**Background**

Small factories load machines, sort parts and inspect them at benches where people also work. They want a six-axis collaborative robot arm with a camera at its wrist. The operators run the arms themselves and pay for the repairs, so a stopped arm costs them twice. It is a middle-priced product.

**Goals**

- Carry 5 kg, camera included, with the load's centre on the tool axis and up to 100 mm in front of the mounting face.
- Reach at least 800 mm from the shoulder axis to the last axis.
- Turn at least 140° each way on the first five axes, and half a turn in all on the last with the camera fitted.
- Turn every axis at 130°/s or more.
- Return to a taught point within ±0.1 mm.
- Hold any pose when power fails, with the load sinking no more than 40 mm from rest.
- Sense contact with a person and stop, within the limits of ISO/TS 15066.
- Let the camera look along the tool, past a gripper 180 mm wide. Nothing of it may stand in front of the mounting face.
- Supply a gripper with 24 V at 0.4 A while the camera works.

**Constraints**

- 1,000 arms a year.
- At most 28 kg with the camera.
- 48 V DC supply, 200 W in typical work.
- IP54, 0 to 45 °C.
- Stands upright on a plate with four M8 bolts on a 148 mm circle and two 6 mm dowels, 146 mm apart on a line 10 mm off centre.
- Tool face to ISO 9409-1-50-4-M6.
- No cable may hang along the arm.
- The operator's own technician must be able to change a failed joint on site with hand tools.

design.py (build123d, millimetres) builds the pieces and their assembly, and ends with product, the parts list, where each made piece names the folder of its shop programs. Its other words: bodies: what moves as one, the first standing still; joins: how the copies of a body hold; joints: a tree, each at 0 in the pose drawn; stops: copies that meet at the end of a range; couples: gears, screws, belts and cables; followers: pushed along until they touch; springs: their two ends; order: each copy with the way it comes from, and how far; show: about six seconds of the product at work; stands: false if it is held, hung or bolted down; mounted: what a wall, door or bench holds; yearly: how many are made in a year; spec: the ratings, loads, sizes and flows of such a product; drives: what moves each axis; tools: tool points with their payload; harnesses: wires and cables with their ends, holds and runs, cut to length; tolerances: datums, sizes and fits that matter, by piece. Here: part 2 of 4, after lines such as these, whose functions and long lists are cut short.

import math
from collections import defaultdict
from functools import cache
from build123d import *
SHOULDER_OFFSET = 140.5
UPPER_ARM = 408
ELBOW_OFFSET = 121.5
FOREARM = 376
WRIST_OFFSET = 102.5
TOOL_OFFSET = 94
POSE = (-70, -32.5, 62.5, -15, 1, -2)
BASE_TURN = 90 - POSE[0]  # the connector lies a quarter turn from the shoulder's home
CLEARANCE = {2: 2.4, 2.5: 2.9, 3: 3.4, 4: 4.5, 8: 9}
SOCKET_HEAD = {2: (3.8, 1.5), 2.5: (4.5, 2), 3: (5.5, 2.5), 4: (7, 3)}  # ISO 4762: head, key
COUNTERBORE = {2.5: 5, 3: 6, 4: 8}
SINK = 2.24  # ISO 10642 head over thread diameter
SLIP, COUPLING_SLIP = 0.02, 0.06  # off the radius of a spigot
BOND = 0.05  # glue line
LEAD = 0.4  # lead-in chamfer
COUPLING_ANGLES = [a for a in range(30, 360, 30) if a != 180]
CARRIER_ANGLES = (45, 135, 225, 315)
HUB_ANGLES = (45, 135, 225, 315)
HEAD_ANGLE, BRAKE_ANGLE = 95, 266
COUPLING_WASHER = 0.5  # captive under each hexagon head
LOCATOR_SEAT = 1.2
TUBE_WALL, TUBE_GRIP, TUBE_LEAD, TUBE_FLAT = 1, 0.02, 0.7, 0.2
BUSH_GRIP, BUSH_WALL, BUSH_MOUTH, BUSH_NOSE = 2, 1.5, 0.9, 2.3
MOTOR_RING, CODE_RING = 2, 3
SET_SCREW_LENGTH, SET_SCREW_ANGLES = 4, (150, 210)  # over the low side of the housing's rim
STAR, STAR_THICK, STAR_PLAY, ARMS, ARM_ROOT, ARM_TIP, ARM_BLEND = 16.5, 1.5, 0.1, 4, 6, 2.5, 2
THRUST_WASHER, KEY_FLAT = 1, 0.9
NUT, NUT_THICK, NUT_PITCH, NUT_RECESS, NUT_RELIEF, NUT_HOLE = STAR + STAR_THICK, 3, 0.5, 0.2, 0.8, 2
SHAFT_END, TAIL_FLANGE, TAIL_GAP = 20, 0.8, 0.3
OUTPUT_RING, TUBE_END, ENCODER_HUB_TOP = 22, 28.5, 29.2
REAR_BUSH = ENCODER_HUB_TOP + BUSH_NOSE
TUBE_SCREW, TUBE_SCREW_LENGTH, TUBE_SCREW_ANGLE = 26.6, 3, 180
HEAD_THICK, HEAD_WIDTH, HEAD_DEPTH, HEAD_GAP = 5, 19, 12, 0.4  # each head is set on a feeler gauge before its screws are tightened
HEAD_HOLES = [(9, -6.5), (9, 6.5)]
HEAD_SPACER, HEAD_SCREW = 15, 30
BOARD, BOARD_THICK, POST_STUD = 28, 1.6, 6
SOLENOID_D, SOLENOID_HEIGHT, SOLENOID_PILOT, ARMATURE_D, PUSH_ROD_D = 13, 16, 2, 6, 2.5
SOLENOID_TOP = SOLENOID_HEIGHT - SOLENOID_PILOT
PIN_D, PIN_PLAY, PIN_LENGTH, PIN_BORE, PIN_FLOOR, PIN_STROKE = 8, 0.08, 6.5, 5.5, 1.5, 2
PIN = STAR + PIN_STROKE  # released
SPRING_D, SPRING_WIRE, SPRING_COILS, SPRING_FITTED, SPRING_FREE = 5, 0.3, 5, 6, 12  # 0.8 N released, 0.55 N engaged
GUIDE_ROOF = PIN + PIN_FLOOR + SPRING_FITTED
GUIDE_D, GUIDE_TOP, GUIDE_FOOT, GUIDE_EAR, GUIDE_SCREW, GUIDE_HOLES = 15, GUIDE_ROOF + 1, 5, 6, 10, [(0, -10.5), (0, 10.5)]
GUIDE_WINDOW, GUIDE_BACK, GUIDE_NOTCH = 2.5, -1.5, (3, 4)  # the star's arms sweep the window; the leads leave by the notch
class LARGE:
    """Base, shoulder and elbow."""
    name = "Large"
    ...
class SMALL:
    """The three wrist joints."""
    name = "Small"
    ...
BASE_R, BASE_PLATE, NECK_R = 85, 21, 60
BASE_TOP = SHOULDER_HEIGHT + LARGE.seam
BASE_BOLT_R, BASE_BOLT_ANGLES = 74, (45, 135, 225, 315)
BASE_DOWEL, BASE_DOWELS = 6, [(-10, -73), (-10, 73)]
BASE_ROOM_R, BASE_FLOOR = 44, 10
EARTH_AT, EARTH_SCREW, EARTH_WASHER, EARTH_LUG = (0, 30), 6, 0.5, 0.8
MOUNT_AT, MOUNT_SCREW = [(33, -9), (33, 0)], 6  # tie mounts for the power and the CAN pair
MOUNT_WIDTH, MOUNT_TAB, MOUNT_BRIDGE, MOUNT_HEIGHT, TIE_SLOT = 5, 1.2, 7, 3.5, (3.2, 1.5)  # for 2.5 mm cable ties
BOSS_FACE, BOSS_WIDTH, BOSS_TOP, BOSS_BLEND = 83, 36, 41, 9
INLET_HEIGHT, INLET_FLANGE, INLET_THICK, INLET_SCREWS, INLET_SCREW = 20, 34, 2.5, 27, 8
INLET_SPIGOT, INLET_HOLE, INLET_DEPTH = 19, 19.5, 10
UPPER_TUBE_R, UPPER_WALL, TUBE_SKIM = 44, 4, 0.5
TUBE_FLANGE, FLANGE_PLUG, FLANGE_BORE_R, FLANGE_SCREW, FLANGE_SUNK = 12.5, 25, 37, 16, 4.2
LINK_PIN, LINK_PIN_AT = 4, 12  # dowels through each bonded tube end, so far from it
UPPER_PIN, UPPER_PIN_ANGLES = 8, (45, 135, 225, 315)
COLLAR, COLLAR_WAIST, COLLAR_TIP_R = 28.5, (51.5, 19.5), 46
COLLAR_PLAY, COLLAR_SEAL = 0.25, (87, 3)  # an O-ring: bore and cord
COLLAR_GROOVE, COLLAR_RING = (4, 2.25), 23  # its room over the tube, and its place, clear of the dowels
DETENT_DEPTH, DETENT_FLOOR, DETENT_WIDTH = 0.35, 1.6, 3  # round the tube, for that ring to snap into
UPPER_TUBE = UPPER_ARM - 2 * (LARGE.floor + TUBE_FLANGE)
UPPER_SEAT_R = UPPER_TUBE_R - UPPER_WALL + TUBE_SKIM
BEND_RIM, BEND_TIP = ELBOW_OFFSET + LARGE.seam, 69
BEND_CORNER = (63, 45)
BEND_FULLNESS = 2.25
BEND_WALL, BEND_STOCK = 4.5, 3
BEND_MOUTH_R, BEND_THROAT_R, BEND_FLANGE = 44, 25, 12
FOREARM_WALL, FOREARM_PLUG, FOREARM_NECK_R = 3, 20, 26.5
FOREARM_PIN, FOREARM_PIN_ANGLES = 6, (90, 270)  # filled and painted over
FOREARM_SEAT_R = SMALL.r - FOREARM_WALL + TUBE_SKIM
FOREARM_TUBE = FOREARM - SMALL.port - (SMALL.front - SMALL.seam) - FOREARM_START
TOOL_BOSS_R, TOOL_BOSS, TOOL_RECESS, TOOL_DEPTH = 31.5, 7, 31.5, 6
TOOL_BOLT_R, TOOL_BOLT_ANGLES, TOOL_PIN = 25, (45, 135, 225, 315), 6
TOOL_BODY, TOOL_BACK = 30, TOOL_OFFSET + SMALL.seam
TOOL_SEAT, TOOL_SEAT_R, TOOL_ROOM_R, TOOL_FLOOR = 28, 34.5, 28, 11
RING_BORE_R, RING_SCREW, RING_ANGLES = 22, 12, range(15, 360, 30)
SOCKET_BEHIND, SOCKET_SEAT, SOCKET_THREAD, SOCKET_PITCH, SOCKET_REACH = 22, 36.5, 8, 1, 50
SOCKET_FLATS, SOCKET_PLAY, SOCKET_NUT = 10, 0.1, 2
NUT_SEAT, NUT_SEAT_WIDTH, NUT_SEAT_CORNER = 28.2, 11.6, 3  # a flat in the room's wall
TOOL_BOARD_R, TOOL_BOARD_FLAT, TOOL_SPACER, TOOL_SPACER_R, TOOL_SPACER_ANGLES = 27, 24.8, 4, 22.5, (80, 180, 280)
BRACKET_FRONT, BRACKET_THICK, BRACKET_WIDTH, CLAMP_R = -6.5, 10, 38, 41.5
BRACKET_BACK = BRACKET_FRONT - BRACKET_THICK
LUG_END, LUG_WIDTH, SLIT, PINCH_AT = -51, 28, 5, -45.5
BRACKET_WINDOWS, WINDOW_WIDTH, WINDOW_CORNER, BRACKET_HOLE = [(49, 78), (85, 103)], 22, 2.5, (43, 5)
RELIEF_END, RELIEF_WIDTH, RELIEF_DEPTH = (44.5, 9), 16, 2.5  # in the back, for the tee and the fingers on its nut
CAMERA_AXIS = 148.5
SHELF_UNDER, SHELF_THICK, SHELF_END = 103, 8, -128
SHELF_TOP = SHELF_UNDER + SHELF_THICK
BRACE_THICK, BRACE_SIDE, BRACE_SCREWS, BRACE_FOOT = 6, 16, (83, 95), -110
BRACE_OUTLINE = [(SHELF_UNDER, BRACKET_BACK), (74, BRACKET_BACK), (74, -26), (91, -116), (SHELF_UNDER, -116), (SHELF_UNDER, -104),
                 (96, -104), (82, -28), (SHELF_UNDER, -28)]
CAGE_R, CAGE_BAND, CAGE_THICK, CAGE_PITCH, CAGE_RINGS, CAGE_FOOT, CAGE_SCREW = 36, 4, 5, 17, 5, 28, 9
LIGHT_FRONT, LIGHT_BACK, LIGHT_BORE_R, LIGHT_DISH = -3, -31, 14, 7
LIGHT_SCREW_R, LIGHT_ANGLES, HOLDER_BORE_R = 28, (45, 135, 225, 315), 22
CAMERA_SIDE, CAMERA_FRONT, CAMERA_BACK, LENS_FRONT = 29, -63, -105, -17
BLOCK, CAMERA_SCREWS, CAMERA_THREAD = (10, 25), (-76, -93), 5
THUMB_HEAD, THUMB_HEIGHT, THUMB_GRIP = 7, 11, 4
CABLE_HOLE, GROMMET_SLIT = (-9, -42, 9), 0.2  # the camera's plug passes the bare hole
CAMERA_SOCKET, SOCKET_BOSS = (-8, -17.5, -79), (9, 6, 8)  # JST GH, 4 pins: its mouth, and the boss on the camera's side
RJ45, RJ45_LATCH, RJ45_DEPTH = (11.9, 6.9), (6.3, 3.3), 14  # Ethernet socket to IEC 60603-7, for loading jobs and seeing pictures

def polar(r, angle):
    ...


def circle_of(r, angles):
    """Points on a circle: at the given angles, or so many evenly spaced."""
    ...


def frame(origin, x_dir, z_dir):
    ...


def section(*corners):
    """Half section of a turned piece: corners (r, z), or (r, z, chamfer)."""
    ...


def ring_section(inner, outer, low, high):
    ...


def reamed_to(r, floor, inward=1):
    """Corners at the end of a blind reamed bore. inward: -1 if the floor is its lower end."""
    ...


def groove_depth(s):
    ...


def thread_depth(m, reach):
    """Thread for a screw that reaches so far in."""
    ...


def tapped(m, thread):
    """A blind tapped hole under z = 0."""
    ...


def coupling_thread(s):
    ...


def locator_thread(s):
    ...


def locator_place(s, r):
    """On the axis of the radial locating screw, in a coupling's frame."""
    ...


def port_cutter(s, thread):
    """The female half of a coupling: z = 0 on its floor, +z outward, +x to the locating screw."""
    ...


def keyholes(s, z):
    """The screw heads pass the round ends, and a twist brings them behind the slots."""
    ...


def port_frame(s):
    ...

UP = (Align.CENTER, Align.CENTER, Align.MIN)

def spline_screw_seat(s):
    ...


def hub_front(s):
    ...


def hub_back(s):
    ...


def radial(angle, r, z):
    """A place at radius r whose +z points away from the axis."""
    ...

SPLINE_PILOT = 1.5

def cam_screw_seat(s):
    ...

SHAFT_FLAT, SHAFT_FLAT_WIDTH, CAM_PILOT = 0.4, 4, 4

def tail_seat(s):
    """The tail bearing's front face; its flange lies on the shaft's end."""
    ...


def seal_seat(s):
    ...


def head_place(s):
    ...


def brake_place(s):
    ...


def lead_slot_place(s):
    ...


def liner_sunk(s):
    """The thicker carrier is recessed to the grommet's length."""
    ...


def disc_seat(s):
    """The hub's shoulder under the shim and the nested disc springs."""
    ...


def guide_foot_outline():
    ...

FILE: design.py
def make_brake_guide():
    """A bell over the solenoid, screwed to the carrier. Its bore backs the pin above and behind the star, and takes all side load."""
    pocket, bore = SOLENOID_D / 2, PIN_D / 2
    with BuildPart() as guide:
        extrude(guide_foot_outline(), amount=GUIDE_FOOT)
        Cylinder(GUIDE_D / 2, GUIDE_TOP, align=UP)
        revolve(section((0, 0), (pocket + 0.3, 0), (pocket, 0.3), (pocket, SOLENOID_TOP), (bore, SOLENOID_TOP, 0.3),
                        *reamed_to(bore, GUIDE_ROOF), (0, GUIDE_ROOF)), Axis.Z, mode=Mode.SUBTRACT)
        with Locations((GUIDE_BACK, 0, STAR + STAR_THICK / 2)):
            Box(GUIDE_D, GUIDE_D, GUIDE_WINDOW, align=(Align.MAX, Align.CENTER, Align.CENTER), mode=Mode.SUBTRACT)
        Box(GUIDE_D, *GUIDE_NOTCH, align=(Align.MIN, Align.CENTER, Align.MIN), mode=Mode.SUBTRACT)
        with Locations(GUIDE_HOLES):
            Hole(CLEARANCE[3] / 2)
    return guide.part


ARMATURE = (4, 10)  # its ends when it is pulled in


def make_brake_solenoid():
    """Its end stands out of the guide as a pilot in the carrier."""
    r, armature, rod, rest = SOLENOID_D / 2 - BOND, ARMATURE_D / 2 + 0.04, PUSH_ROD_D / 2 + 0.04, ARMATURE[0] - PIN_STROKE
    with BuildPart() as solenoid:
        revolve(section((0, -SOLENOID_PILOT), (r, -SOLENOID_PILOT, LEAD), (r, SOLENOID_TOP, LEAD), (rod, SOLENOID_TOP), (rod, ARMATURE[1]),
                        (armature, ARMATURE[1]), (armature, rest), (0, rest)), Axis.Z)
    return solenoid.part


def make_solenoid_plunger():
    """Drawn pulled in: its rod holds the pin above the star's arms."""
    (low, high), r, rod = ARMATURE, ARMATURE_D / 2, PUSH_ROD_D / 2
    with BuildPart() as plunger:
        revolve(section((0, low), (r, low), (r, high), (rod, high), (rod, PIN, 0.3), (0, PIN)), Axis.Z)
    return plunger.part


def make_brake_pin():
    """A hardened bolt, hollow for the spring that drops it between the star's arms."""
    r = (PIN_D - PIN_PLAY) / 2
    with BuildPart() as pin:
        revolve(section((0, 0), (r, 0, 0.2), (r, PIN_LENGTH, 0.3), (PIN_BORE / 2, PIN_LENGTH), (PIN_BORE / 2, PIN_FLOOR), (0, PIN_FLOOR)), Axis.Z)
    return pin.part


def make_brake_spring():  # the tube that its coils fill
    with BuildPart() as spring:
        revolve(ring_section(SPRING_D / 2 - SPRING_WIRE, SPRING_D / 2, 0, SPRING_FITTED), Axis.Z)
    return spring.part


def make_code_ring(s, bore_r):
    with BuildPart() as ring:
        revolve(section((bore_r, 0, 0.4), (s.code_r, 0), (s.code_r, CODE_RING), (bore_r, CODE_RING)), Axis.Z)
    return ring.part


def ring_seat_r(s):
    return s.tube / 2 + 2


def encoder_hub_r(s):
    return ring_seat_r(s) + 1


def make_encoder_hub(s):
    """Carries the absolute ring against a shoulder, and stops on the wire tube's end. With its set screw loose, the joint comes apart."""
    bore, way, seat, shoulder = s.tube / 2, s.tube / 2 - TUBE_WALL, ring_seat_r(s) - SLIP, OUTPUT_RING + CODE_RING
    with BuildPart() as hub:
        revolve(section((bore, OUTPUT_RING, 0.3), (seat, OUTPUT_RING, 0.3), (seat, shoulder), (encoder_hub_r(s), shoulder), (encoder_hub_r(s), ENCODER_HUB_TOP, 0.3),
                        (bore, ENCODER_HUB_TOP), (bore, REAR_BUSH, 0.3), (way, REAR_BUSH), (way, TUBE_END), *reamed_to(bore, TUBE_END)[::-1]), Axis.Z)
        with Locations(radial(TUBE_SCREW_ANGLE, 0, TUBE_SCREW)):
            Cylinder(2 / 2, s.code_r, align=UP, mode=Mode.SUBTRACT)
    return hub.part


def make_read_head():
    with BuildPart() as head:
        with BuildSketch():
            RectangleRounded(HEAD_DEPTH, HEAD_WIDTH, 2, align=(Align.MIN, Align.CENTER))
            with Locations(HEAD_HOLES):
                Circle(CLEARANCE[2.5] / 2, mode=Mode.SUBTRACT)
        extrude(amount=HEAD_THICK)
    return head.part


def drive_board_outline(s):
    with BuildSketch() as sketch:
        Circle(s.board_r)
        split(bisect_by=Plane.YZ.offset(s.flat), keep=Keep.BOTTOM)
        with PolarLocations(s.post_r + 5, len(s.post_angles), s.post_angles[0]):
            SlotCenterToCenter(10, 7.5, mode=Mode.SUBTRACT)
        with PolarLocations(s.board_r, 1, BRAKE_ANGLE):  # for the brake's leads
            Circle(2.5, mode=Mode.SUBTRACT)
        Circle(encoder_hub_r(s) + 0.7, mode=Mode.SUBTRACT)
    return sketch.sketch


BOARD_HOLE = 2.8
MOTOR_NETS = ["MOT_W", "MOT_V", "MOT_U"]
HALL_NETS = ["+3V3", "GND", "HALL_U", "HALL_V", "HALL_W"]
MOTOR_ENCODER_NETS = ["+3V3", "GND", "ENC_A", "ENC_B", "ENC_Z"]
OUTPUT_ENCODER_NETS = ["+3V3", "GND", "ABS_CS", "ABS_SCK", "ABS_MISO", "ABS_MOSI"]
BRAKE_NETS = ["+48V_BRAKE", "BRAKE"]  # behind the brake's own fuse
WRIST_INLET = "+48V_IN"  # ahead of a small board's fuse
TOOL_NETS = ["TOOL_24V", "GND", "IO1", "IO2", "IO3", "IO4", "AI1_485A", "AI2_485B"]  # the last two are analogue inputs or an RS-485 pair
TOOL_POWER, TOOL_BUS = 138, 222  # angles of the two sockets that face the axis
TOOL_SOCKETS = {"J1": (*polar(19.5, TOOL_POWER), TOOL_POWER - 90), "J3": (*polar(19, TOOL_BUS), TOOL_BUS - 90), "J5": (8, 0, 90)}
TOOL_TIES = [Rot(0, 0, TOOL_POWER) * Pos(3.5, 0), Rot(0, 0, TOOL_BUS) * Pos(6.5, 0)]


def board_sockets(s):
    """x, y and turn of the drive board's connectors. Power, bus and brake are on top; motor and sensors plug in below, over the low side of the rim."""
    def at(r, angle, turn=90):
        return *polar(r, angle), angle + turn

    extra, middle = 2.5 * (s is LARGE), encoder_hub_r(s)
    return {"J1": (s.flat - 10.5 - 2 * extra, -4 - extra, 90), "J2": at(middle + 11.5 + 3 * extra, 300, 8 * extra - 30),
            "J3": (s.flat - 6.5, 5.5 + extra, 90), "J4": at(middle + 7.5 + extra, 45),
            "J5": at(s.board_r - 5 - extra, s.lead_angle + 3), "J6": at(s.board_r - 4.2 - extra, s.lead_angle + 25 - 2 * extra),
            "J7": at(s.board_r - 4 - 4 * extra, HEAD_ANGLE + 38 - 3 * extra), "J8": at(s.code_r + 6.5, HEAD_ANGLE + 63 - 4 * extra, 0),
            "J9": at(s.board_r - 7.5, BRAKE_ANGLE), "J10": at(s.board_r - 4.2, s.service_angle)}


def make_drive_board(s):
    with BuildPart() as board:
        extrude(drive_board_outline(s), amount=BOARD_THICK)
        with Locations(circle_of(s.spacer_r, s.spacer_angles)):
            Hole(BOARD_HOLE / 2)
    return board.part


# ================================================================ base
BASE_PORT = Pos(0, 0, BASE_TOP - LARGE.recess) * Rot(0, 0, -90)
INLET = frame((BOSS_FACE, 0, INLET_HEIGHT), (0, 0, 1), (1, 0, 0))
INLET_HOLES = [(x * INLET_SCREWS / 2, y * INLET_SCREWS / 2) for x in (-1, 1) for y in (-1, 1)]
INLET_THREAD = thread_depth(2.5, INLET_SCREW - INLET_THICK)
EARTH, EARTH_THREAD = Pos(*EARTH_AT, BASE_FLOOR), thread_depth(4, EARTH_SCREW - EARTH_WASHER - EARTH_LUG)
TIE_MOUNTS, MOUNT_THREAD = [Pos(x, y, BASE_FLOOR) * Rot(0, 0, 180) for x, y in MOUNT_AT], thread_depth(2.5, MOUNT_SCREW - MOUNT_TAB)


def base_plate_outline():
    with BuildSketch() as sketch:
        Circle(BASE_R)
        split(bisect_by=Plane.YZ.offset(BOSS_FACE), keep=Keep.BOTTOM)
    return sketch.sketch


def base_neck_outline():
    with BuildSketch() as sketch:
        Circle(NECK_R)
        Rectangle(BOSS_FACE, BOSS_WIDTH, align=(Align.MIN, Align.CENTER))
        fillet(sketch.vertices().filter_by(lambda v: 0 < v.X < NECK_R), BOSS_BLEND)
    return sketch.sketch


def make_base():
    with BuildPart() as base:
        extrude(base_plate_outline(), amount=BASE_PLATE)
        extrude(base_neck_outline(), amount=BOSS_TOP)
        Cylinder(NECK_R, BASE_TOP, align=UP)
        with Locations((0, 0, BASE_FLOOR)):
            Cylinder(BASE_ROOM_R, BASE_TOP, align=UP, mode=Mode.SUBTRACT)
        with Locations(BASE_PORT):
            add(port_cutter(LARGE, coupling_thread(LARGE)), mode=Mode.SUBTRACT)
        with Locations(circle_of(BASE_BOLT_R, BASE_BOLT_ANGLES)):
            Hole(CLEARANCE[8] / 2)
        with Locations(BASE_DOWELS):
            Hole(BASE_DOWEL / 2)
        with Locations(EARTH):
            add(tapped(4, EARTH_THREAD), mode=Mode.SUBTRACT)
        with Locations(TIE_MOUNTS):
            add(tapped(2.5, MOUNT_THREAD), mode=Mode.SUBTRACT)
        with Locations(INLET):
            Hole(INLET_HOLE / 2, BOSS_FACE - BASE_ROOM_R + 5)
            with Locations(INLET_HOLES):
                add(tapped(2.5, INLET_THREAD), mode=Mode.SUBTRACT)
    return base.part


def make_tie_mount():
    with BuildPart() as mount:
        with BuildSketch():
            SlotCenterPoint((MOUNT_BRIDGE / 2 - 0.5, 0), (0, 0), MOUNT_WIDTH)
            Circle(CLEARANCE[2.5] / 2, mode=Mode.SUBTRACT)
        extrude(amount=MOUNT_TAB)
        with Locations((MOUNT_BRIDGE, 0)):
            Box(TIE_SLOT[0] + 2 * MOUNT_TAB, MOUNT_WIDTH, MOUNT_HEIGHT, align=UP)
            Box(TIE_SLOT[0], MOUNT_WIDTH, TIE_SLOT[1], align=UP, mode=Mode.SUBTRACT)
    return mount.part


def make_base_connector():
    """M23 panel socket with a square flange, a hexagon and a coupling ring."""
    with BuildPart() as socket:
        with BuildSketch():
            RectangleRounded(INLET_FLANGE, INLET_FLANGE, 3)
            with Locations(INLET_HOLES):
                Circle(CLEARANCE[2.5] / 2, mode=Mode.SUBTRACT)
        extrude(amount=INLET_THICK)
        with BuildSketch():
            RegularPolygon(15, 6, major_radius=False)
        extrude(amount=9)
        revolve(section((0, -INLET_DEPTH), (INLET_SPIGOT / 2, -INLET_DEPTH, 0.8), (INLET_SPIGOT / 2, 1), (14, 1), (14, 10.5), (16.5, 10.5, 0.5),
                        (16.5, 16, 1), (11.5, 16), (11.5, 7), (0, 7)), Axis.Z)
        with Locations([(x, y, 7) for x, y in circle_of(6.5, 6)]):
            Cylinder(1, 7, align=UP)
    return socket.part


# ================================================================ upper arm
def tube_section(outer, wall, length, seat, *lead):
    """A tube with both ends faced and skimmed for a bonded plug. lead: a chamfer outside, for an O-ring."""
    bore = outer - wall
    return section((bore + TUBE_SKIM, 0, LEAD), (outer, 0, *lead), (outer, length, *lead), (bore + TUBE_SKIM, length, LEAD), (bore + TUBE_SKIM, length - seat),
                   (bore, length - seat), (bore, seat), (bore + TUBE_SKIM, seat))


def link_pins(r, angles, *heights):
    """They clock the link's ends, and are reamed through tube and plug in the bonding jig."""
    return [radial(angle, r, z) for z in heights for angle in angles]


UPPER_TUBE_PINS = link_pins(UPPER_TUBE_R, UPPER_PIN_ANGLES, LINK_PIN_AT, UPPER_TUBE - LINK_PIN_AT)
FLANGE_PINS = link_pins(UPPER_TUBE_R, UPPER_PIN_ANGLES, TUBE_FLANGE + LINK_PIN_AT)
COLLAR_GROOVE_R, COLLAR_GROOVE_ENDS = UPPER_TUBE_R + COLLAR_GROOVE[1], [COLLAR_RING + side * COLLAR_GROOVE[0] / 2 for side in (-1, 1)]
DETENT_AT, DETENT_R = LARGE.recess + COLLAR_RING - TUBE_FLANGE, UPPER_TUBE_R - DETENT_DEPTH


def make_upper_tube():
    with BuildPart() as tube:
        revolve(tube_section(UPPER_TUBE_R, UPPER_WALL, UPPER_TUBE, FLANGE_PLUG + 1, 2 * LEAD), Axis.Z)
        for z in (DETENT_AT, UPPER_TUBE - DETENT_AT):
            revolve(section((DETENT_R, z - DETENT_FLOOR / 2), (UPPER_TUBE_R, z - DETENT_WIDTH / 2), (UPPER_TUBE_R, z + DETENT_WIDTH / 2),
                            (DETENT_R, z + DETENT_FLOOR / 2)), Axis.Z, mode=Mode.SUBTRACT)
        with Locations(UPPER_TUBE_PINS):
            Hole(LINK_PIN / 2, UPPER_PIN)
    return tube.part


def make_tube_flange():
    s, plug, end = LARGE, UPPER_SEAT_R - BOND, TUBE_FLANGE + FLANGE_PLUG
    with BuildPart() as flange:
        revolve(section((FLANGE_BORE_R, 0, 1), (s.recess_r - COUPLING_SLIP, 0, LEAD), (s.recess_r - COUPLING_SLIP, TUBE_FLANGE, LEAD), (plug, TUBE_FLANGE),
                        (plug, end, 0.8), (FLANGE_BORE_R, end, 1)), Axis.Z)
        with Locations([(x, y, TUBE_FLANGE) for x, y in circle_of(s.bolt_r, COUPLING_ANGLES)]):
            CounterBoreHole(CLEARANCE[s.m] / 2, COUNTERBORE[s.m] / 2, FLANGE_SUNK)
        with Locations(locator_place(s, s.recess_r)):
            add(tapped(s.locator, locator_thread(s)), mode=Mode.SUBTRACT)
        with Locations(FLANGE_PINS):
            Hole(LINK_PIN / 2, UPPER_PIN)
    return flange.part


def make_collar():
    """A smooth cover over the flange's screws and dowels. It bears no load: its O-ring snaps into the tube's detent, and seals there."""
    skirt, mouth, seat = LARGE.recess_r + COLLAR_PLAY, UPPER_TUBE_R + COLLAR_PLAY, TUBE_FLANGE - LARGE.recess
    with BuildPart() as collar:
        with BuildSketch(Plane.XZ):
            with BuildLine():
                belly = TangentArc((LARGE.r, COLLAR_PLAY), COLLAR_WAIST, tangent=(0, 1))
                TangentArc(COLLAR_WAIST, (COLLAR_TIP_R, COLLAR), tangent=belly % 1)
                Polyline((COLLAR_TIP_R, COLLAR), (mouth, COLLAR), (mouth, seat + LEAD), (mouth + LEAD, seat), (skirt, seat), (skirt, COLLAR_PLAY),
                         (LARGE.r, COLLAR_PLAY))
            make_face()
        revolve(axis=Axis.Z)
        revolve(ring_section(mouth, COLLAR_GROOVE_R, *COLLAR_GROOVE_ENDS), Axis.Z, mode=Mode.SUBTRACT)
    return collar.part


# ================================================================ elbow bend and forearm
BEND_PORT = Pos(0, 0, BEND_RIM - LARGE.recess)
BEND_TIP_PORT = frame((BEND_TIP - SMALL.recess, 0, 0), (0, 0, 1), (1, 0, 0))


def bend_sections(inset):
    """Round sections that fan about the inner corner, from the joint's size to the forearm's."""
    x, z = BEND_CORNER
    sections = []
    for angle in range(0, 91, 15):
        c, s = (abs(v) for v in polar(1, angle))
        reach = ((c / (x + LARGE.r)) ** BEND_FULLNESS + (s / (z + SMALL.r)) ** BEND_FULLNESS) ** (-1 / BEND_FULLNESS)
        back, throat = Vector(x - reach * c, 0, z - reach * s), Vector(x - (x - LARGE.r) * c, 0, z - (z - SMALL.r) * s)
        with BuildSketch(Plane((back + throat) / 2, x_dir=throat - back, z_dir=(throat - back).cross(Vector(0, 1, 0)))) as sketch:
            Circle((throat - back).length / 2 - inset)
        sections.append(sketch.sketch)
    return sections


@cache
def bend_skin():
    with BuildPart() as skin:
        loft(bend_sections(0))
        ends = skin.faces().filter_by(GeomType.PLANE).sort_by(SortBy.AREA)
        extrude(ends[1], amount=BEND_RIM + BEND_STOCK - BEND_CORNER[1], dir=(0, 0, 1))
        extrude(ends[0], amount=BEND_TIP + BEND_STOCK - BEND_CORNER[0], dir=(1, 0, 0))
    return skin.part


@cache
def bend_room(beyond):
    """The cored inside, which leaves a screw flange at each end."""
    roof, end = BEND_RIM - LARGE.recess - BEND_FLANGE, BEND_TIP - SMALL.recess - BEND_FLANGE + 2
    with BuildPart() as room:
        loft(bend_sections(BEND_WALL))
        split(bisect_by=Plane.XY.offset(roof), keep=Keep.BOTTOM)
        split(bisect_by=Plane.YZ.offset(end), keep=Keep.BOTTOM)
        fillet(room.faces().filter_by(GeomType.PLANE).edges(), 2.5)
        with Locations((0, 0, roof)):
            Cylinder(BEND_MOUTH_R, BEND_RIM + beyond - roof, align=UP)
        with Locations(Plane.YZ.offset(end)):
            Cylinder(BEND_THROAT_R, BEND_TIP + beyond - end, align=UP)
    return room.part


def make_elbow_bend():
    with BuildPart() as bend:
        add(bend_skin())
        add(bend_room(2 * BEND_STOCK), mode=Mode.SUBTRACT)
        for s, port in ((LARGE, BEND_PORT), (SMALL, BEND_TIP_PORT)):
            with Locations(port):
                add(port_cutter(s, coupling_thread(s)), mode=Mode.SUBTRACT)
    return bend.part


FOREARM_TUBE_PINS = link_pins(SMALL.r, FOREARM_PIN_ANGLES, LINK_PIN_AT, FOREARM_TUBE - LINK_PIN_AT)
FOREARM_END_PINS = link_pins(SMALL.r, FOREARM_PIN_ANGLES, SMALL.front - SMALL.face + LINK_PIN_AT)


def make_forearm_tube():
    with BuildPart() as tube:
        revolve(tube_section(SMALL.r, FOREARM_WALL, FOREARM_TUBE, FOREARM_PLUG), Axis.Z)
        with Locations(FOREARM_TUBE_PINS):
            Hole(LINK_PIN / 2, FOREARM_PIN)
    return tube.part


def make_forearm_end():
    """A keyhole rim like a joint's output, on a plug that is bonded and pinned into the tube."""
    s, plug, bore = SMALL, FOREARM_SEAT_R - BOND, FOREARM_NECK_R - 4
    start = s.front - s.face
    end = start + FOREARM_PLUG
    with BuildPart() as piece:
        revolve(section((bore, 0, 1), (s.recess_r - COUPLING_SLIP, 0, LEAD), (s.recess_r - COUPLING_SLIP, s.disc_rim), (FOREARM_NECK_R, s.disc_rim), (FOREARM_NECK_R, start),
                        (plug, start), (plug, end, 0.3), (plug - 3, end, 0.5), (plug - 3, start + 5), (bore, start + 5, 1)), Axis.Z)
        extrude(keyholes(s, 0), amount=s.disc_rim, mode=Mode.SUBTRACT)
        with Locations(locator_place(s, s.recess_r)):
            add(tapped(s.locator, locator_thread(s)), mode=Mode.SUBTRACT)
        with Locations(FOREARM_END_PINS):
            Hole(LINK_PIN / 2, FOREARM_PIN)
    return piece.part


# ================================================================ tool flange
RING_PORT = frame((0, 0, SMALL.recess - TOOL_BACK), (0, -1, 0), (0, 0, -1))
SOCKET = frame((SOCKET_SEAT, 0, -SOCKET_BEHIND), (0, -1, 0), (1, 0, 0))
RING_THREAD = thread_depth(2.5, RING_SCREW - (TOOL_BACK - SMALL.recess - TOOL_SEAT))
SPACER_STUD = 5
NUT_SEAT_DEPTH = TOOL_SEAT - SOCKET_BEHIND + 6


def make_tool_flange():
    with BuildPart() as flange:
        revolve(section((0, -TOOL_DEPTH), (TOOL_RECESS / 2, -TOOL_DEPTH), (TOOL_RECESS / 2, 0, 0.5), (TOOL_BOSS_R, 0, 0.5), (TOOL_BOSS_R, -TOOL_BOSS),
                        (SMALL.r, -TOOL_BOSS, 1), (SMALL.r, -TOOL_BODY, 0.3), (TOOL_SEAT_R, -TOOL_BODY, LEAD), (TOOL_SEAT_R, -TOOL_SEAT),
                        (TOOL_ROOM_R, -TOOL_SEAT, 0.3), (TOOL_ROOM_R, -TOOL_FLOOR), (0, -TOOL_FLOOR)), Axis.Z)
        with Locations(circle_of(TOOL_BOLT_R, TOOL_BOLT_ANGLES)):
            add(tapped(6, TOOL_DEPTH), mode=Mode.SUBTRACT)
        with Locations((TOOL_BOLT_R, 0)):
            Hole(TOOL_PIN / 2, TOOL_DEPTH)
            Hole(TOOL_PIN / 2 - 0.1, TOOL_DEPTH + 1)
        with Locations([Pos(x, y, -TOOL_SEAT) * Rot(180, 0, 0) for x, y in circle_of(SMALL.bolt_r, RING_ANGLES)]):
            add(tapped(2.5, RING_THREAD), mode=Mode.SUBTRACT)
        with Locations([Pos(x, y, -TOOL_FLOOR) * Rot(180, 0, 0) for x, y in circle_of(TOOL_SPACER_R, TOOL_SPACER_ANGLES)]):
            add(tapped(2.5, thread_depth(2.5, SPACER_STUD)), mode=Mode.SUBTRACT)
        with Locations(SOCKET):
            Hole((SOCKET_THREAD + SOCKET_PLAY) / 2, SOCKET_SEAT - TOOL_ROOM_R + 2)
            Box(SMALL.r, SOCKET_FLATS + SOCKET_PLAY, 3, align=UP, mode=Mode.SUBTRACT)  # its walls clock the connector's hexagon
        with BuildSketch(Plane.XY.offset(-TOOL_SEAT)):
            with Locations((NUT_SEAT - NUT_SEAT_CORNER, 0)):
                SlotCenterToCenter(NUT_SEAT_WIDTH, 2 * NUT_SEAT_CORNER, rotation=90)
        extrude(amount=NUT_SEAT_DEPTH, mode=Mode.SUBTRACT)
    return flange.part


def make_coupling_ring():
    floor, seam = SMALL.recess - TOOL_BACK, -TOOL_BODY - 0.2
    with BuildPart() as ring:
        revolve(section((RING_BORE_R, -TOOL_SEAT, 0.5), (TOOL_SEAT_R - SLIP, -TOOL_SEAT, LEAD), (TOOL_SEAT_R - SLIP, seam), (SMALL.r, seam, 0.3),
                        (SMALL.r, -TOOL_BACK), (RING_BORE_R, -TOOL_BACK)), Axis.Z)
        with Locations(RING_PORT):
            add(port_cutter(SMALL, -TOOL_SEAT - floor + 1), mode=Mode.SUBTRACT)
            with Locations(circle_of(SMALL.bolt_r, RING_ANGLES)):
                CounterSinkHole(CLEARANCE[2.5] / 2, SINK * 2.5 / 2 + 0.2, counter_sink_angle=90)
    return ring.part


def tool_board_outline():
    with BuildSketch() as sketch:
        Circle(TOOL_BOARD_R)
        split(bisect_by=Plane.YZ.offset(TOOL_BOARD_FLAT), keep=Keep.BOTTOM)
        with Locations([bridge * Pos(0, side * 2.2) for bridge in TOOL_TIES for side in (1, -1)]):
            SlotOverall(*TIE_SLOT, mode=Mode.SUBTRACT)
    return sketch.sketch


def make_tool_board():
    with BuildPart() as board:
        extrude(tool_board_outline(), amount=BOARD_THICK)
        with Locations(circle_of(TOOL_SPACER_R, TOOL_SPACER_ANGLES)):
            Hole(BOARD_HOLE / 2)
    return board.part


SOCKET_STUD, SOCKET_COLLAR, SOCKET_NOSE = 11, 2, 7

def make_tool_connector():
    """M8 panel connector with eight pins, to IEC 61076-2-104. Its key lies toward a corner of the hexagon, so the tee stands within 2 degrees."""
    r = SOCKET_THREAD / 2
    with BuildPart() as socket:
        revolve(section((0, -SOCKET_STUD), (r, -SOCKET_STUD, 0.5), (r, SOCKET_NOSE, 0.4), (r - 1, SOCKET_NOSE), (r - 1, SOCKET_COLLAR), (0, SOCKET_COLLAR)), Axis.Z)
        extrude(hexagon(SOCKET_FLATS, 0), amount=SOCKET_COLLAR)
        with Locations((r - 1, 0, SOCKET_COLLAR)):
            Box(1, 1, SOCKET_NOSE - SOCKET_COLLAR - 1, align=UP)
    return socket.part


def make_connector_nut():
    with BuildPart() as nut:
        extrude(hexagon(SOCKET_FLATS, 0), amount=SOCKET_NUT)
        Hole(SOCKET_THREAD / 2)
    return nut.part


TEE_AXIS, TEE_ARM, KNURL_R, KNURLS = SOCKET_REACH - SOCKET_SEAT - SOCKET_THREAD / 2, 6, 5, 16
PLUG_EXIT = (13, 0, 17)
SPARE_SOCKET = Pos(-TEE_ARM, 0, TEE_AXIS) * Rot(0, -90, 0)
SPARE_NOSE = SOCKET_NOSE - SOCKET_COLLAR


def knurl(z, r=KNURL_R):
    with BuildSketch(Plane.XY.offset(z)) as sketch:
        Circle(r)
        with Locations(circle_of(r, KNURLS)):
            Circle(0.4, mode=Mode.SUBTRACT)
    return sketch.sketch


def make_camera_plug():  # kept within the socket's reach; a catalogue tee stands about 7 further out
    """M8 tee with a knurled nut. The camera's cable is moulded into one arm, and the other repeats the tool socket for a gripper."""
    r = SOCKET_THREAD / 2
    with BuildPart() as plug:
        extrude(knurl(SOCKET_COLLAR), amount=SOCKET_REACH - SOCKET_SEAT - SOCKET_COLLAR)
        with BuildSketch(Plane.YZ.offset(-TEE_ARM)):
            with Locations((0, TEE_AXIS)):
                RectangleRounded(SOCKET_THREAD + 1, SOCKET_THREAD + 1, 2)
        extrude(amount=TEE_ARM + PLUG_EXIT[0] + r)
        with Locations((PLUG_EXIT[0], 0, TEE_AXIS)):
            Cone(r - 0.5, r - 1.5, PLUG_EXIT[2] - TEE_AXIS, align=UP)
        with Locations(SPARE_SOCKET):
            Cylinder(r, SPARE_NOSE, align=UP)
            Cylinder(r - 1, SPARE_NOSE, align=UP, mode=Mode.SUBTRACT)
        Cylinder(r, SOCKET_NOSE + 0.6, align=UP, mode=Mode.SUBTRACT)
    return plug.part


def make_dust_cap():
    with BuildPart() as cap:
        extrude(knurl(0), amount=SPARE_NOSE + 2)
        Cylinder(SOCKET_THREAD / 2, SPARE_NOSE + 0.6, align=UP, mode=Mode.SUBTRACT)
    return cap.part


# ================================================================ camera kit
BRACKET_SCREWS = [(x, side * BRACE_SIDE) for side in (1, -1) for x in BRACE_SCREWS] + [(SHELF_UNDER + SHELF_THICK / 2, y) for y in (BRACE_SIDE, 0, -BRACE_SIDE)]
KIT_SCREW, KIT_SUNK = 12, 3.5
KIT_THREAD = thread_depth(2.5, KIT_SCREW + KIT_SUNK - BRACKET_THICK)
CAGE_THREAD = thread_depth(2.5, KIT_SCREW - SHELF_THICK)
CAGE_STATIONS = [LIGHT_BACK - CAGE_THICK / 2 - k * CAGE_PITCH for k in range(CAGE_RINGS + 1)]
PINCH = frame((PINCH_AT, LUG_WIDTH / 2, BRACKET_FRONT - BRACKET_THICK / 2), (1, 0, 0), (0, 1, 0))


def bracket_outline():
    with BuildSketch(Plane.XY.offset(BRACKET_BACK)) as sketch:
        Circle(CLAMP_R)
        Rectangle(SHELF_TOP + 5, BRACKET_WIDTH, align=(Align.MIN, Align.CENTER))
        Rectangle(-LUG_END, LUG_WIDTH, align=(Align.MAX, Align.CENTER))
        fillet(sketch.vertices().filter_by(lambda v: abs(v.X) < CLAMP_R), 4.5)
        with Locations((CAMERA_AXIS, 0)):
            Circle(CAGE_R + 0.5, mode=Mode.SUBTRACT)
    return sketch.sketch


def bracket_windows():
    with BuildSketch(Plane.XY.offset(BRACKET_BACK)) as sketch:
        for low, high in BRACKET_WINDOWS:
            with Locations(((low + high) / 2, 0)):
                RectangleRounded(high - low, WINDOW_WIDTH, WINDOW_CORNER)
    return sketch.sketch


def make_camera_bracket():
    with BuildPart() as bracket:
        extrude(bracket_outline(), amount=BRACKET_THICK)
        extrude(bracket_windows(), amount=BRACKET_THICK, mode=Mode.SUBTRACT)
        Hole(SMALL.r + SLIP)
        Box(-LUG_END, SLIT, 4 * BRACKET_THICK, align=(Align.MAX, Align.CENTER, Align.CENTER), mode=Mode.SUBTRACT)
        with Locations((BRACKET_HOLE[0], 0)):
            Hole(BRACKET_HOLE[1] / 2)
        with BuildSketch(Plane.XY.offset(BRACKET_BACK)):
            SlotCenterPoint((RELIEF_END[0], -BRACKET_WIDTH / 2), RELIEF_END, RELIEF_WIDTH)
        extrude(amount=RELIEF_DEPTH, mode=Mode.SUBTRACT)
        with Locations([(x, y, BRACKET_FRONT) for x, y in BRACKET_SCREWS]):
            CounterBoreHole(CLEARANCE[2.5] / 2, 4.7 / 2, KIT_SUNK)
        with Locations(PINCH):
            CounterBoreHole(CLEARANCE[4] / 2, 7.5 / 2, KIT_SUNK + 1, LUG_WIDTH / 2)
            Hole(4 / 2, LUG_WIDTH + 1)
    return bracket.part


def under_shelf(y, z):
    return frame((SHELF_UNDER, y, z), (0, 0, 1), (-1, 0, 0))


def on_shelf(y, z):
    return frame((SHELF_TOP, y, z), (0, 0, 1), (1, 0, 0))


def make_camera_shelf():
    with BuildPart() as shelf:
        with BuildSketch(Plane.XY.offset(SHELF_END)):
            with Locations((SHELF_UNDER, 0)):
                Rectangle(SHELF_THICK, BRACKET_WIDTH, align=(Align.MIN, Align.CENTER))
        extrude(amount=BRACKET_BACK - SHELF_END)
        with Locations([(x, y, BRACKET_BACK) for x, y in BRACKET_SCREWS if x > SHELF_UNDER]):
            add(tapped(2.5, KIT_THREAD), mode=Mode.SUBTRACT)
        with Locations([under_shelf(side * CAGE_SCREW, z) for z in CAGE_STATIONS for side in (1, -1)]):
            Hole(CLEARANCE[2.5] / 2)
        with Locations([under_shelf(0, z) for z in CAMERA_SCREWS]):
            Hole(CLEARANCE[3] / 2)
        with Locations(under_shelf(*CABLE_HOLE[:2])):
            Hole(CABLE_HOLE[2] / 2)
        with Locations([on_shelf(side * BRACE_SIDE, BRACE_FOOT) for side in (1, -1)]):
            Hole(CLEARANCE[2.5] / 2)
    return shelf.part


def make_grommet():
    """Slit, so that it closes round the cable once the plug is through."""
    bore, waist, lip = 1.9, CABLE_HOLE[2] / 2, CABLE_HOLE[2] / 2 + 0.6
    with BuildPart() as grommet:
        revolve(section((bore, 1, 0.4), (lip, 1, 0.3), (lip, 0), (waist, 0), (waist, -SHELF_THICK), (lip, -SHELF_THICK),
                        (waist, -SHELF_THICK - 1), (bore, -SHELF_THICK - 1, 0.4)), Axis.Z)
        Box(2 * lip, GROMMET_SLIT, 4 * SHELF_THICK, align=(Align.MIN, Align.CENTER, Align.CENTER), mode=Mode.SUBTRACT)
    return grommet.part


def brace_outline():
    with BuildSketch() as sketch:
        Polygon(*BRACE_OUTLINE, align=None)
        fillet(sketch.vertices().filter_by(lambda v: v.X < SHELF_UNDER and v.Y < BRACKET_BACK), 3)
    return sketch.sketch


def make_camera_brace():
    with BuildPart() as brace:
        extrude(brace_outline(), amount=BRACE_THICK, dir=(0, 0, 1))
        with Locations([frame((x, BRACKET_BACK, BRACE_THICK / 2), (1, 0, 0), (0, 1, 0)) for x in BRACE_SCREWS]):
            add(tapped(2.5, KIT_THREAD), mode=Mode.SUBTRACT)
        with Locations(frame((SHELF_UNDER, BRACE_FOOT, BRACE_THICK / 2), (0, 0, 1), (1, 0, 0))):
            add(tapped(2.5, CAGE_THREAD), mode=Mode.SUBTRACT)
    return brace.part


def cage_outline(bore_r):
    with BuildSketch() as sketch:
        Circle(CAGE_R)
        Rectangle(CAMERA_AXIS - SHELF_TOP, CAGE_FOOT, align=(Align.MAX, Align.CENTER))
        Circle(bore_r, mode=Mode.SUBTRACT)
        with Locations((SHELF_TOP - CAMERA_AXIS, 0)):
            Rectangle(8, CAGE_FOOT, align=(Align.MIN, Align.CENTER))
    return sketch.sketch


CAGE_HOLES = [frame((SHELF_TOP - CAMERA_AXIS, side * CAGE_SCREW, CAGE_THICK / 2), (0, 0, 1), (-1, 0, 0)) for side in (1, -1)]


def make_cage_ring():
    with BuildPart() as ring:
        extrude(cage_outline(CAGE_R - CAGE_BAND), amount=CAGE_THICK)
        with Locations(CAGE_HOLES):
            add(tapped(2.5, CAGE_THREAD), mode=Mode.SUBTRACT)
    return ring.part


def make_light_holder():
    with BuildPart() as holder:
        extrude(cage_outline(HOLDER_BORE_R), amount=CAGE_THICK)
        with Locations(circle_of(LIGHT_SCREW_R, LIGHT_ANGLES)):
            Hole(CLEARANCE[3] / 2)
        with Locations(CAGE_HOLES):
            add(tapped(2.5, CAGE_THREAD), mode=Mode.SUBTRACT)
    return holder.part


CAMERA_UNDER = CAMERA_AXIS - CAMERA_SIDE / 2


def make_camera_block():
    with BuildPart() as block:
        Box(*BLOCK, CAMERA_UNDER - SHELF_TOP, align=UP)
        Hole(CLEARANCE[3] / 2)
    return block.part


C_MOUNT, C_MOUNT_PITCH, C_MOUNT_DEPTH = 25.4, 25.4 / 32, 4


def make_camera():
    with BuildPart() as camera:
        with BuildSketch(Plane.XY.offset(CAMERA_BACK)):
            RectangleRounded(CAMERA_SIDE, CAMERA_SIDE, 1.5)
        extrude(amount=CAMERA_FRONT - CAMERA_BACK)
        with Locations(CAMERA_SOCKET):
            Box(*SOCKET_BOSS, align=(Align.CENTER, Align.CENTER, Align.MAX))
        revolve(ring_section(C_MOUNT / 2, 14.2, CAMERA_FRONT, CAMERA_FRONT + 8), Axis.Z)
        with Locations([Pos(-CAMERA_SIDE / 2, 0, z) * Rot(0, 90, 0) for z in CAMERA_SCREWS]):
            Cylinder(3 / 2, CAMERA_THREAD, align=UP, mode=Mode.SUBTRACT)
        with BuildSketch(Plane.XY.offset(CAMERA_BACK)):
            Rectangle(*RJ45)
            with Locations((0, RJ45[1] / 2)):
                Rectangle(*RJ45_LATCH, align=(Align.CENTER, Align.MIN))
        extrude(amount=RJ45_DEPTH, mode=Mode.SUBTRACT)
    return camera.part


def make_lens():
    seat = CAMERA_FRONT + 8
    with BuildPart() as lens:
        revolve(section((0, seat - C_MOUNT_DEPTH), (C_MOUNT / 2, seat - C_MOUNT_DEPTH, 0.4), (C_MOUNT / 2, seat), (14.3, seat, 0.5), (14.3, seat + 16, 0.5),
                        (13.5, seat + 16), (13.5, LENS_FRONT, 0.5), (10, LENS_FRONT), (8.5, LENS_FRONT - 2), (0, LENS_FRONT - 2)), Axis.Z)
    return lens.part


def make_lens_glass():
    with BuildPart() as glass:
        with BuildSketch(Plane.XZ):
            with BuildLine():
                TangentArc((0, LENS_FRONT), (8.4, LENS_FRONT - 1.5), tangent=(1, 0))
                Polyline((8.4, LENS_FRONT - 1.5), (8.4, LENS_FRONT - 2), (0, LENS_FRONT - 2), (0, LENS_FRONT))
            make_face()
        revolve(axis=Axis.Z)
    return glass.part


DIFFUSER_BACK = LIGHT_FRONT - LIGHT_DISH - 6


def make_ring_light():
    with BuildPart() as light:
        revolve(section((LIGHT_BORE_R, LIGHT_BACK), (CAGE_R, LIGHT_BACK), (CAGE_R, LIGHT_FRONT, 0.3), (CAGE_R - 1.5, LIGHT_FRONT),
                        (CAGE_R - 1.5, DIFFUSER_BACK), (LIGHT_BORE_R, DIFFUSER_BACK)), Axis.Z)
        with Locations([(x, y, LIGHT_BACK) for x, y in circle_of(LIGHT_SCREW_R, LIGHT_ANGLES)]):
            Cylinder(3 / 2, 9, align=UP, mode=Mode.SUBTRACT)
    return light.part


def make_light_diffuser():
    with BuildPart() as diffuser:
        revolve(section((LIGHT_BORE_R, DIFFUSER_BACK), (CAGE_R - 1.5, DIFFUSER_BACK), (CAGE_R - 1.5, LIGHT_FRONT), (CAGE_R - 4, LIGHT_FRONT),
                        (LIGHT_BORE_R, LIGHT_FRONT - LIGHT_DISH)), Axis.Z)
    return diffuser.part


# ================================================================ fasteners
def shank(m, length, top=0):
    return (0, -length), (m / 2, -length, 0.12 * m), (m / 2, top)


def hexagon(across, z):
    with BuildSketch(Plane.XY.offset(z)) as sketch:
        RegularPolygon(across / 2, 6, major_radius=False)
    return sketch.sketch


@cache
def make_socket_screw(m, length):  # ISO 4762
    head, key = SOCKET_HEAD[m]
    with BuildPart() as screw:
        revolve(section(*shank(m, length), (head / 2, 0), (head / 2, m, m / 10), (0, m)), Axis.Z)
        extrude(hexagon(key, m), amount=-0.55 * m, mode=Mode.SUBTRACT)
    return screw.part


def make_hexagon_screw(m, length):  # ISO 4017 head on a captive washer
    across, height = {3: (5.5, 2), 4: (7, 2.8)}[m]
    with BuildPart() as screw:
        revolve(section(*shank(m, length), (m, 0), (m, COUPLING_WASHER), (0, COUPLING_WASHER)), Axis.Z)
        extrude(hexagon(across, COUPLING_WASHER), amount=height)
    return screw.part


def make_countersunk_screw(m, length):  # ISO 10642
    with BuildPart() as screw:
        revolve(section(*shank(m, length, (1 - SINK) * m / 2), (SINK * m / 2, 0), (0, 0)), Axis.Z)
        extrude(hexagon(0.65 * m, 0), amount=-0.44 * m, mode=Mode.SUBTRACT)
    return screw.part


@cache
def make_pan_screw(m, length):  # ISO 7045
    height = {2: 1.6, 2.5: 2.1, 4: 3.1}[m]
    with BuildPart() as screw:
        revolve(section(*shank(m, length), (m, 0), (m, height), (0, height)), Axis.Z)
        fillet(screw.edges().group_by(Axis.Z)[-1], height / 2)
        with BuildSketch(Plane.XY.offset(height)):
            Rectangle(m, m / 4)
            Rectangle(m / 4, m)
        extrude(amount=-height / 2, mode=Mode.SUBTRACT)
    return screw.part


def make_thumb_screw(m, length):
    neck = THUMB_HEAD / 2 - 0.5
    with BuildPart() as screw:
        revolve(section(*shank(m, length), (neck, 0), (neck, THUMB_HEIGHT), (0, THUMB_HEIGHT)), Axis.Z)
        extrude(knurl(THUMB_HEIGHT - THUMB_GRIP, THUMB_HEAD / 2), amount=THUMB_GRIP)
    return screw.part


def make_set_screw(m, length):  # ISO 4026
    with BuildPart() as screw:
        revolve(section(*shank(m, length), (0, 0)), Axis.Z)
        extrude(hexagon(m / 2, 0), amount=-m / 2, mode=Mode.SUBTRACT)
    return screw.part


def make_dowel(length):  # ISO 2338
    with BuildPart() as dowel:
        revolve(section((0, 0), (LINK_PIN / 2, 0, LEAD), (LINK_PIN / 2, length, LEAD), (0, length)), Axis.Z)
    return dowel.part


def make_toothed_washer():  # DIN 6798 A, pressed flat and without its teeth
    with BuildPart() as washer:
        revolve(ring_section(4.3 / 2, 8 / 2, 0, EARTH_WASHER), Axis.Z)
    return washer.part


def make_post(m, across, length, stud, thread):
    """Hexagon spacer, tapped at the top, with a stud under z = 0."""
    with BuildPart() as post:
        revolve(section(*shank(m, stud), (0, 0)), Axis.Z)
        extrude(hexagon(across, 0), amount=length)
        with Locations((0, 0, length)):
            Hole(m / 2, thread)
    return post.part


def make_round_spacer(length):
    with BuildPart() as spacer:
        revolve(ring_section(2.7 / 2, 5 / 2, 0, length), Axis.Z)
    return spacer.part


# ================================================================ where the links stand
def output(s, module, angle):
    """The coupling on a module's output, turned by the joint's angle."""
    return module * Rot(0, 0, angle) * Pos(0, 0, s.face)


BASE = Rot(0, 0, BASE_TURN)
J1 = BASE * BASE_PORT * output(LARGE, Location(), -POSE[0]).inverse()
J2 = J1 * frame((SHOULDER_OFFSET, 0, 0), (0, 0, 1), (1, 0, 0)) * Rot(0, 0, POSE[1])
J3 = J2 * Pos(UPPER_ARM, 0, 0) * Rot(0, 0, 180)
BEND = J3 * Rot(0, 0, 180 + POSE[2]) * Pos(0, 0, -ELBOW_OFFSET)
J4 = BEND * frame((FOREARM, 0, 0), (-1, 0, 0), (0, 0, -1))
J5 = J4 * Rot(0, 0, -POSE[3]) * frame((0, 0, -WRIST_OFFSET), (0, 0, 1), (1, 0, 0))
J6 = J5 * Rot(0, 0, 90 - POSE[4]) * frame((0, 0, -WRIST_OFFSET), (0, 0, 1), (1, 0, 0))
TOOL = J6 * Rot(0, 0, POSE[5]) * frame((0, 0, -TOOL_OFFSET), (-1, 0, 0), (0, 0, -1))
CAMERA = TOOL * Pos(CAMERA_AXIS, 0, 0)
TOOL_BOARD = TOOL * Pos(0, 0, -TOOL_FLOOR - TOOL_SPACER) * Rot(180, 0, 0)
FLIP = Rot(180, 0, 0)

LINKS = ["base", "shoulder", "upper arm", "forearm", "wrist 1", "wrist 2", "tool"]
# size, place, coupling on the output, link of the housing, link of the output, sense of the axis
MODULES = [(LARGE, J1, BASE * BASE_PORT, "shoulder", "base", 1),
           (LARGE, J2, J1 * port_frame(LARGE), "upper arm", "shoulder", 1),
           (LARGE, J3, BEND * BEND_PORT, "upper arm", "forearm", 1),
           (SMALL, J4, J5 * port_frame(SMALL), "forearm", "wrist 1", -1),
           (SMALL, J5, J6 * port_frame(SMALL), "wrist 1", "wrist 2", -1),
           (SMALL, J6, TOOL * RING_PORT, "wrist 2", "tool", 1)]

places = defaultdict(list)
bodies = defaultdict(list)


def point(place, *offset):
    return [round(v, 3) for v in (place * Pos(*offset or (0, 0, 0))).position]


def way(place, *direction):
    return [round(v, 6) for v in ((place * Pos(*direction or (0, 0, 1))).position - place.position).normalized()]


def fit(piece, body, *spots):
    """Books copies of a piece on a body, and gives their names."""
    names = [f"{piece}-{len(places[piece]) + k + 1}" for k in range(len(spots))]
    places[piece] += spots
    bodies[body] += names
    return names


def put(names, place, travel, *direction):
    return {"put": names, "from": way(place, *direction), "travel": travel}


def drive_in(piece, body, spots, travel):
    """A step that puts screws or posts in along their own axis."""
    return put(fit(piece, body, *spots), spots[0], travel)


def pattern(place, points, z=0, turn=Location()):
    return [place * Pos(x, y, z) * turn for x, y in points]


def standing_screws(s, port, body):
    """Run in to half a turn short of their place; their thread lock is a dry patch, which lets them be tightened later."""
    spots = [port * Rot(0, 0, a) * Pos(s.bolt_r, 0, s.disc_rim) * Rot(0, 0, 30) for a in COUPLING_ANGLES]
    return drive_in(f"{s.name} coupling screw, thread lock", body, spots, 30)


def locating_screw(s, port, body):
    return drive_in(f"{s.name} locating screw, thread lock", body, [port * locator_place(s, s.recess_r + LOCATOR_SEAT)], 15)


def coupled(s, group, port, body, side):
    """Keyholes over the screw heads, a twist, then locating screw, sliding ring and band. side: 1 if the keyholes are brought to the port.

    Before the ring goes on, a torque spanner tightens the screws through the gap: M4 to 3.5 N m, which holds 360 N m, and M3 to 1.4, which holds 120.
    """
    ring = port * Pos(0, 0, s.recess)
    return [{**put([f"@{group}"], port, 40, 0, 0, side), "turn": {"at": point(port), "axis": way(port), "angle": -side * s.twist}},
            locating_screw(s, port, body),
            {"put": fit(f"{s.name} sliding ring", body, ring), "in_place": "opened"},
            {"put": fit(f"{s.name} sealing band", body, ring), "in_place": "opened"}]  # a closed band, parked on the housing and stretched over


def module_steps(n):
    """Builds joint module n aside: the motor and gear from the output end, the rest from the cap end.

    The gear's screws are tightened crosswise while the motor turns slowly, so that the gear settles on its cam; the motor's current
    must then be even over a turn. The gear is filled with its maker's grease, which five O-rings and two lip seals keep in.
    """
    s, at, coupling, link, out_link, _ = MODULES[n - 1]
    rotor, out, deck = f"J{n} rotor", coupling * Pos(0, 0, -s.face), at * Pos(0, 0, s.deck)
    head, brake = at * head_place(s), at * brake_place(s)

    def own(piece, body, place=at, z=0):
        return fit(f"{s.name} {piece}", body, place * Pos(0, 0, z))

    def front(names):
        return put(names, at, 160, 0, 0, -1)

    def back(names):
        return put(names, at, 140)

    def bearing(which, z):
        return own(f"{which} bearing inner ring", rotor, z=z) + own(f"{which} bearing outer ring", link, z=z)

    def o_ring(which, body, z, inward):
        """In a groove that is sunk from the face at z."""
        return own(f"{which} O-ring", body, z=z + inward * groove_depth(s) / 2)

    flange = [{"put": own("front flange", link)},
              front(own("shaft seal", link, z=seal_seat(s))),
              back(bearing("front", s.web - s.front_bearing[2])),
              back(own("retaining ring", link)),
              front(own("motor shaft", rotor)),
              back(own("motor rotor", rotor)),
              back(bearing("rear", s.carrier_front)),
              back(own("tube seal", rotor, z=tail_seat(s) - TAIL_GAP)),
              back(own("tail bearing outer ring", rotor, z=tail_seat(s)) + own("tail bearing inner ring", out_link, z=tail_seat(s)))]
    tube = [{"put": own("tube hub", out_link, out)},
            back(own("wire tube", out_link)),
            back(o_ring("hub", out_link, hub_back(s), 1)),
            front(own("wire bush", out_link, at * Pos(0, 0, hub_front(s) - BUSH_NOSE) * FLIP))]
    bolt = [{"put": fit("Brake guide", link, brake)},
            front(fit("Brake spring", link, brake * Pos(0, 0, PIN + PIN_FLOOR))),
            front(fit("Brake pin", f"J{n} brake pin", brake * Pos(0, 0, PIN))),
            front(fit("Brake solenoid", link, brake) + fit("Solenoid plunger", f"J{n} plunger", brake))]
    encoder = [{"put": own("encoder hub", out_link, deck)},
               front(own("output encoder ring", out_link, deck * Pos(0, 0, OUTPUT_RING + CODE_RING) * FLIP)),
               back(own("wire bush", out_link, deck, REAR_BUSH))]
    return [{"put": own("housing", link)},
            front(own("motor stator", link)),
            back(own("carrier", link)),
            drive_in("Carrier screw, thread lock", link, pattern(deck, circle_of(s.gear_screw_r, CARRIER_ANGLES)), 60),
            back(fit("Lead grommet", link, at * lead_slot_place(s) * Pos(0, 0, -liner_sunk(s)))),
            front(own("bearing wave washer", link, z=s.carrier_front + s.rear_bearing[2])),
            {"group": f"J{n} shaft", "steps": flange}, front([f"@J{n} shaft"]),
            front(o_ring("brim", link, s.gear_back, 1)),
            front(own("flexspline", link)),
            front(o_ring("brim", link, s.brim, -1)),
            front(own("output bearing outer ring", link) + own("output bearing inner ring", out_link, out)),
            front(o_ring("spline", out_link, s.race + SPLINE_PILOT, 1)),
            front(own("circular spline", out_link, out)),
            front(own("wave generator", rotor)),
            drive_in(f"{s.name} wave generator screw, thread lock", rotor, pattern(at, circle_of(s.cam_screw_r, s.cam_screws), cam_screw_seat(s), FLIP), 30),
            drive_in(f"{s.name} gear screw, thread lock", link, pattern(at, circle_of(s.gear_screw_r, s.gear_angles), s.race, FLIP), 60),
            front(o_ring("spline", out_link, s.spline, -1)),
            front(own("output disc", out_link, out)),
            drive_in(f"{s.name} output screw, thread lock", out_link, pattern(out, circle_of(s.spline_screw_r, s.spline_screws), spline_screw_seat(s), FLIP), 40),
            {"group": f"J{n} tube", "steps": tube}, front([f"@J{n} tube"]),
            drive_in(f"{s.name} hub screw, thread lock", out_link, pattern(out, circle_of(s.hub_screw_r, HUB_ANGLES), hub_front(s), FLIP), 20),
            back(own("brake hub", rotor, deck)),
            *[drive_in("Hub set screw, thread lock", rotor, [deck * radial(angle, s.rear_bearing[0] / 2 - SHAFT_FLAT + SET_SCREW_LENGTH, s.set_screw)], 10)
              for angle in SET_SCREW_ANGLES],
            back(own("motor encoder ring", rotor, deck, MOTOR_RING)),
            *([back(own("brake shim", rotor, deck, disc_seat(s)))] if s.shim else []),
            *[back(own("brake disc spring", rotor, deck, disc_seat(s) + s.shim + k * s.disc[2])) for k in range(s.discs)],
            back(own("brake washer", rotor, deck, STAR - THRUST_WASHER)),
            back(own("brake star", rotor, deck, STAR)),
            back(own("brake nut, thread lock", rotor, deck, NUT)),
            {"group": f"J{n} bolt", "steps": bolt}, back([f"@J{n} bolt"]),
            drive_in("Solenoid screw, thread lock", link, pattern(brake, GUIDE_HOLES, GUIDE_FOOT), 60),
            {"group": f"J{n} encoder", "steps": encoder}, back([f"@J{n} encoder"]),
            drive_in("Encoder set screw, thread lock", out_link, [deck * radial(TUBE_SCREW_ANGLE, s.tube / 2 - TUBE_FLAT + TUBE_SCREW_LENGTH, TUBE_SCREW)], 10),
            back(fit("Motor encoder head", link, head)),
            drive_in("Encoder spacer", link, pattern(head, HEAD_HOLES, HEAD_THICK), 60),
            back(fit("Output encoder head", link, head * Pos(0, 0, HEAD_THICK + HEAD_SPACER))),
            drive_in("Encoder screw, thread lock", link, pattern(head, HEAD_HOLES, 2 * HEAD_THICK + HEAD_SPACER), 40),
            drive_in("Board spacer", link, pattern(deck, circle_of(s.spacer_r, s.spacer_angles)), 60),
            drive_in(f"{s.name} cap post", link, [deck * Rot(0, 0, a) * Pos(s.post_r, 0, 0) * Rot(0, 0, 30) for a in s.post_angles], 60),
            back(own("drive board", link, deck, BOARD)),
            drive_in("Board screw, thread lock", link, pattern(deck, circle_of(s.spacer_r, s.spacer_angles), BOARD + BOARD_THICK), 40)]


def module(n, *more):
    return {"group": f"J{n}", "steps": module_steps(n) + [step for make in more for step in make()]}


def port_screws(n):
    s, at, _, link, *_ = MODULES[n - 1]
    return lambda: [standing_screws(s, at * port_frame(s), link)]


UPPER_PORTS = [J2 * port_frame(LARGE), J3 * port_frame(LARGE)]


def collar_back(k, step):
    """The step, with collar k slid back along the tube."""
    back = [round((UPPER_TUBE - 2 * COLLAR) * v, 3) for v in way(UPPER_PORTS[k - 1])]
    return {**step, "aside": {f"Collar-{k}": back, f"Collar O-ring-{k}": back}}


def upper_link_steps():
    """Bonded and pinned on the bench, with both collars on the tube, in a jig that holds the flanges' locating holes in line."""
    def collar(k, port):
        place = port * Pos(0, 0, LARGE.recess)
        ring = {"put": fit("Collar O-ring", "upper arm", place * Pos(0, 0, COLLAR_RING)), "in_place": "opened"}
        return {"group": f"collar {k}", "steps": [{"put": fit("Collar", "upper arm", place)}, ring]}, put([f"@collar {k}"], port, 40, 0, 0, -1)

    return [{"put": fit("Upper tube", "upper arm", UPPER_PORTS[0] * Pos(0, 0, TUBE_FLANGE))},
            *[step for k, port in enumerate(UPPER_PORTS, 1) for step in collar(k, port)],
            *[put(fit("Tube flange", "upper arm", port), port, 40, 0, 0, -1) for port in UPPER_PORTS],
            *[collar_back(k, drive_in("Upper tube dowel", "upper arm", [port * pin * Pos(0, 0, -UPPER_PIN)], 15))
              for k, port in enumerate(UPPER_PORTS, 1) for pin in FLANGE_PINS]]


def tube_flange_steps(k):
    port = UPPER_PORTS[k - 1]
    screws = pattern(port, circle_of(LARGE.bolt_r, COUPLING_ANGLES), TUBE_FLANGE - FLANGE_SUNK)
    return [locating_screw(LARGE, port, "upper arm"),
            collar_back(k, drive_in("Tube flange screw, thread lock", "upper arm", screws, 30))]


def forearm_steps():
    """Bonded and pinned in a jig, whose gauge blocks hold each coupling face within 0.1 from the tube's end, for the sealing band."""
    ends = BEND * BEND_TIP_PORT, J4 * port_frame(SMALL)
    return [{"put": fit("Forearm tube", "forearm", ends[0] * Pos(0, 0, SMALL.front - SMALL.face))},
            *[put(fit("Forearm end", "forearm", end), end, 30, 0, 0, -1) for end in ends],
            *[drive_in("Forearm dowel", "forearm", [end * pin * Pos(0, 0, -FOREARM_PIN)], 15) for end in ends for pin in FOREARM_END_PINS]]
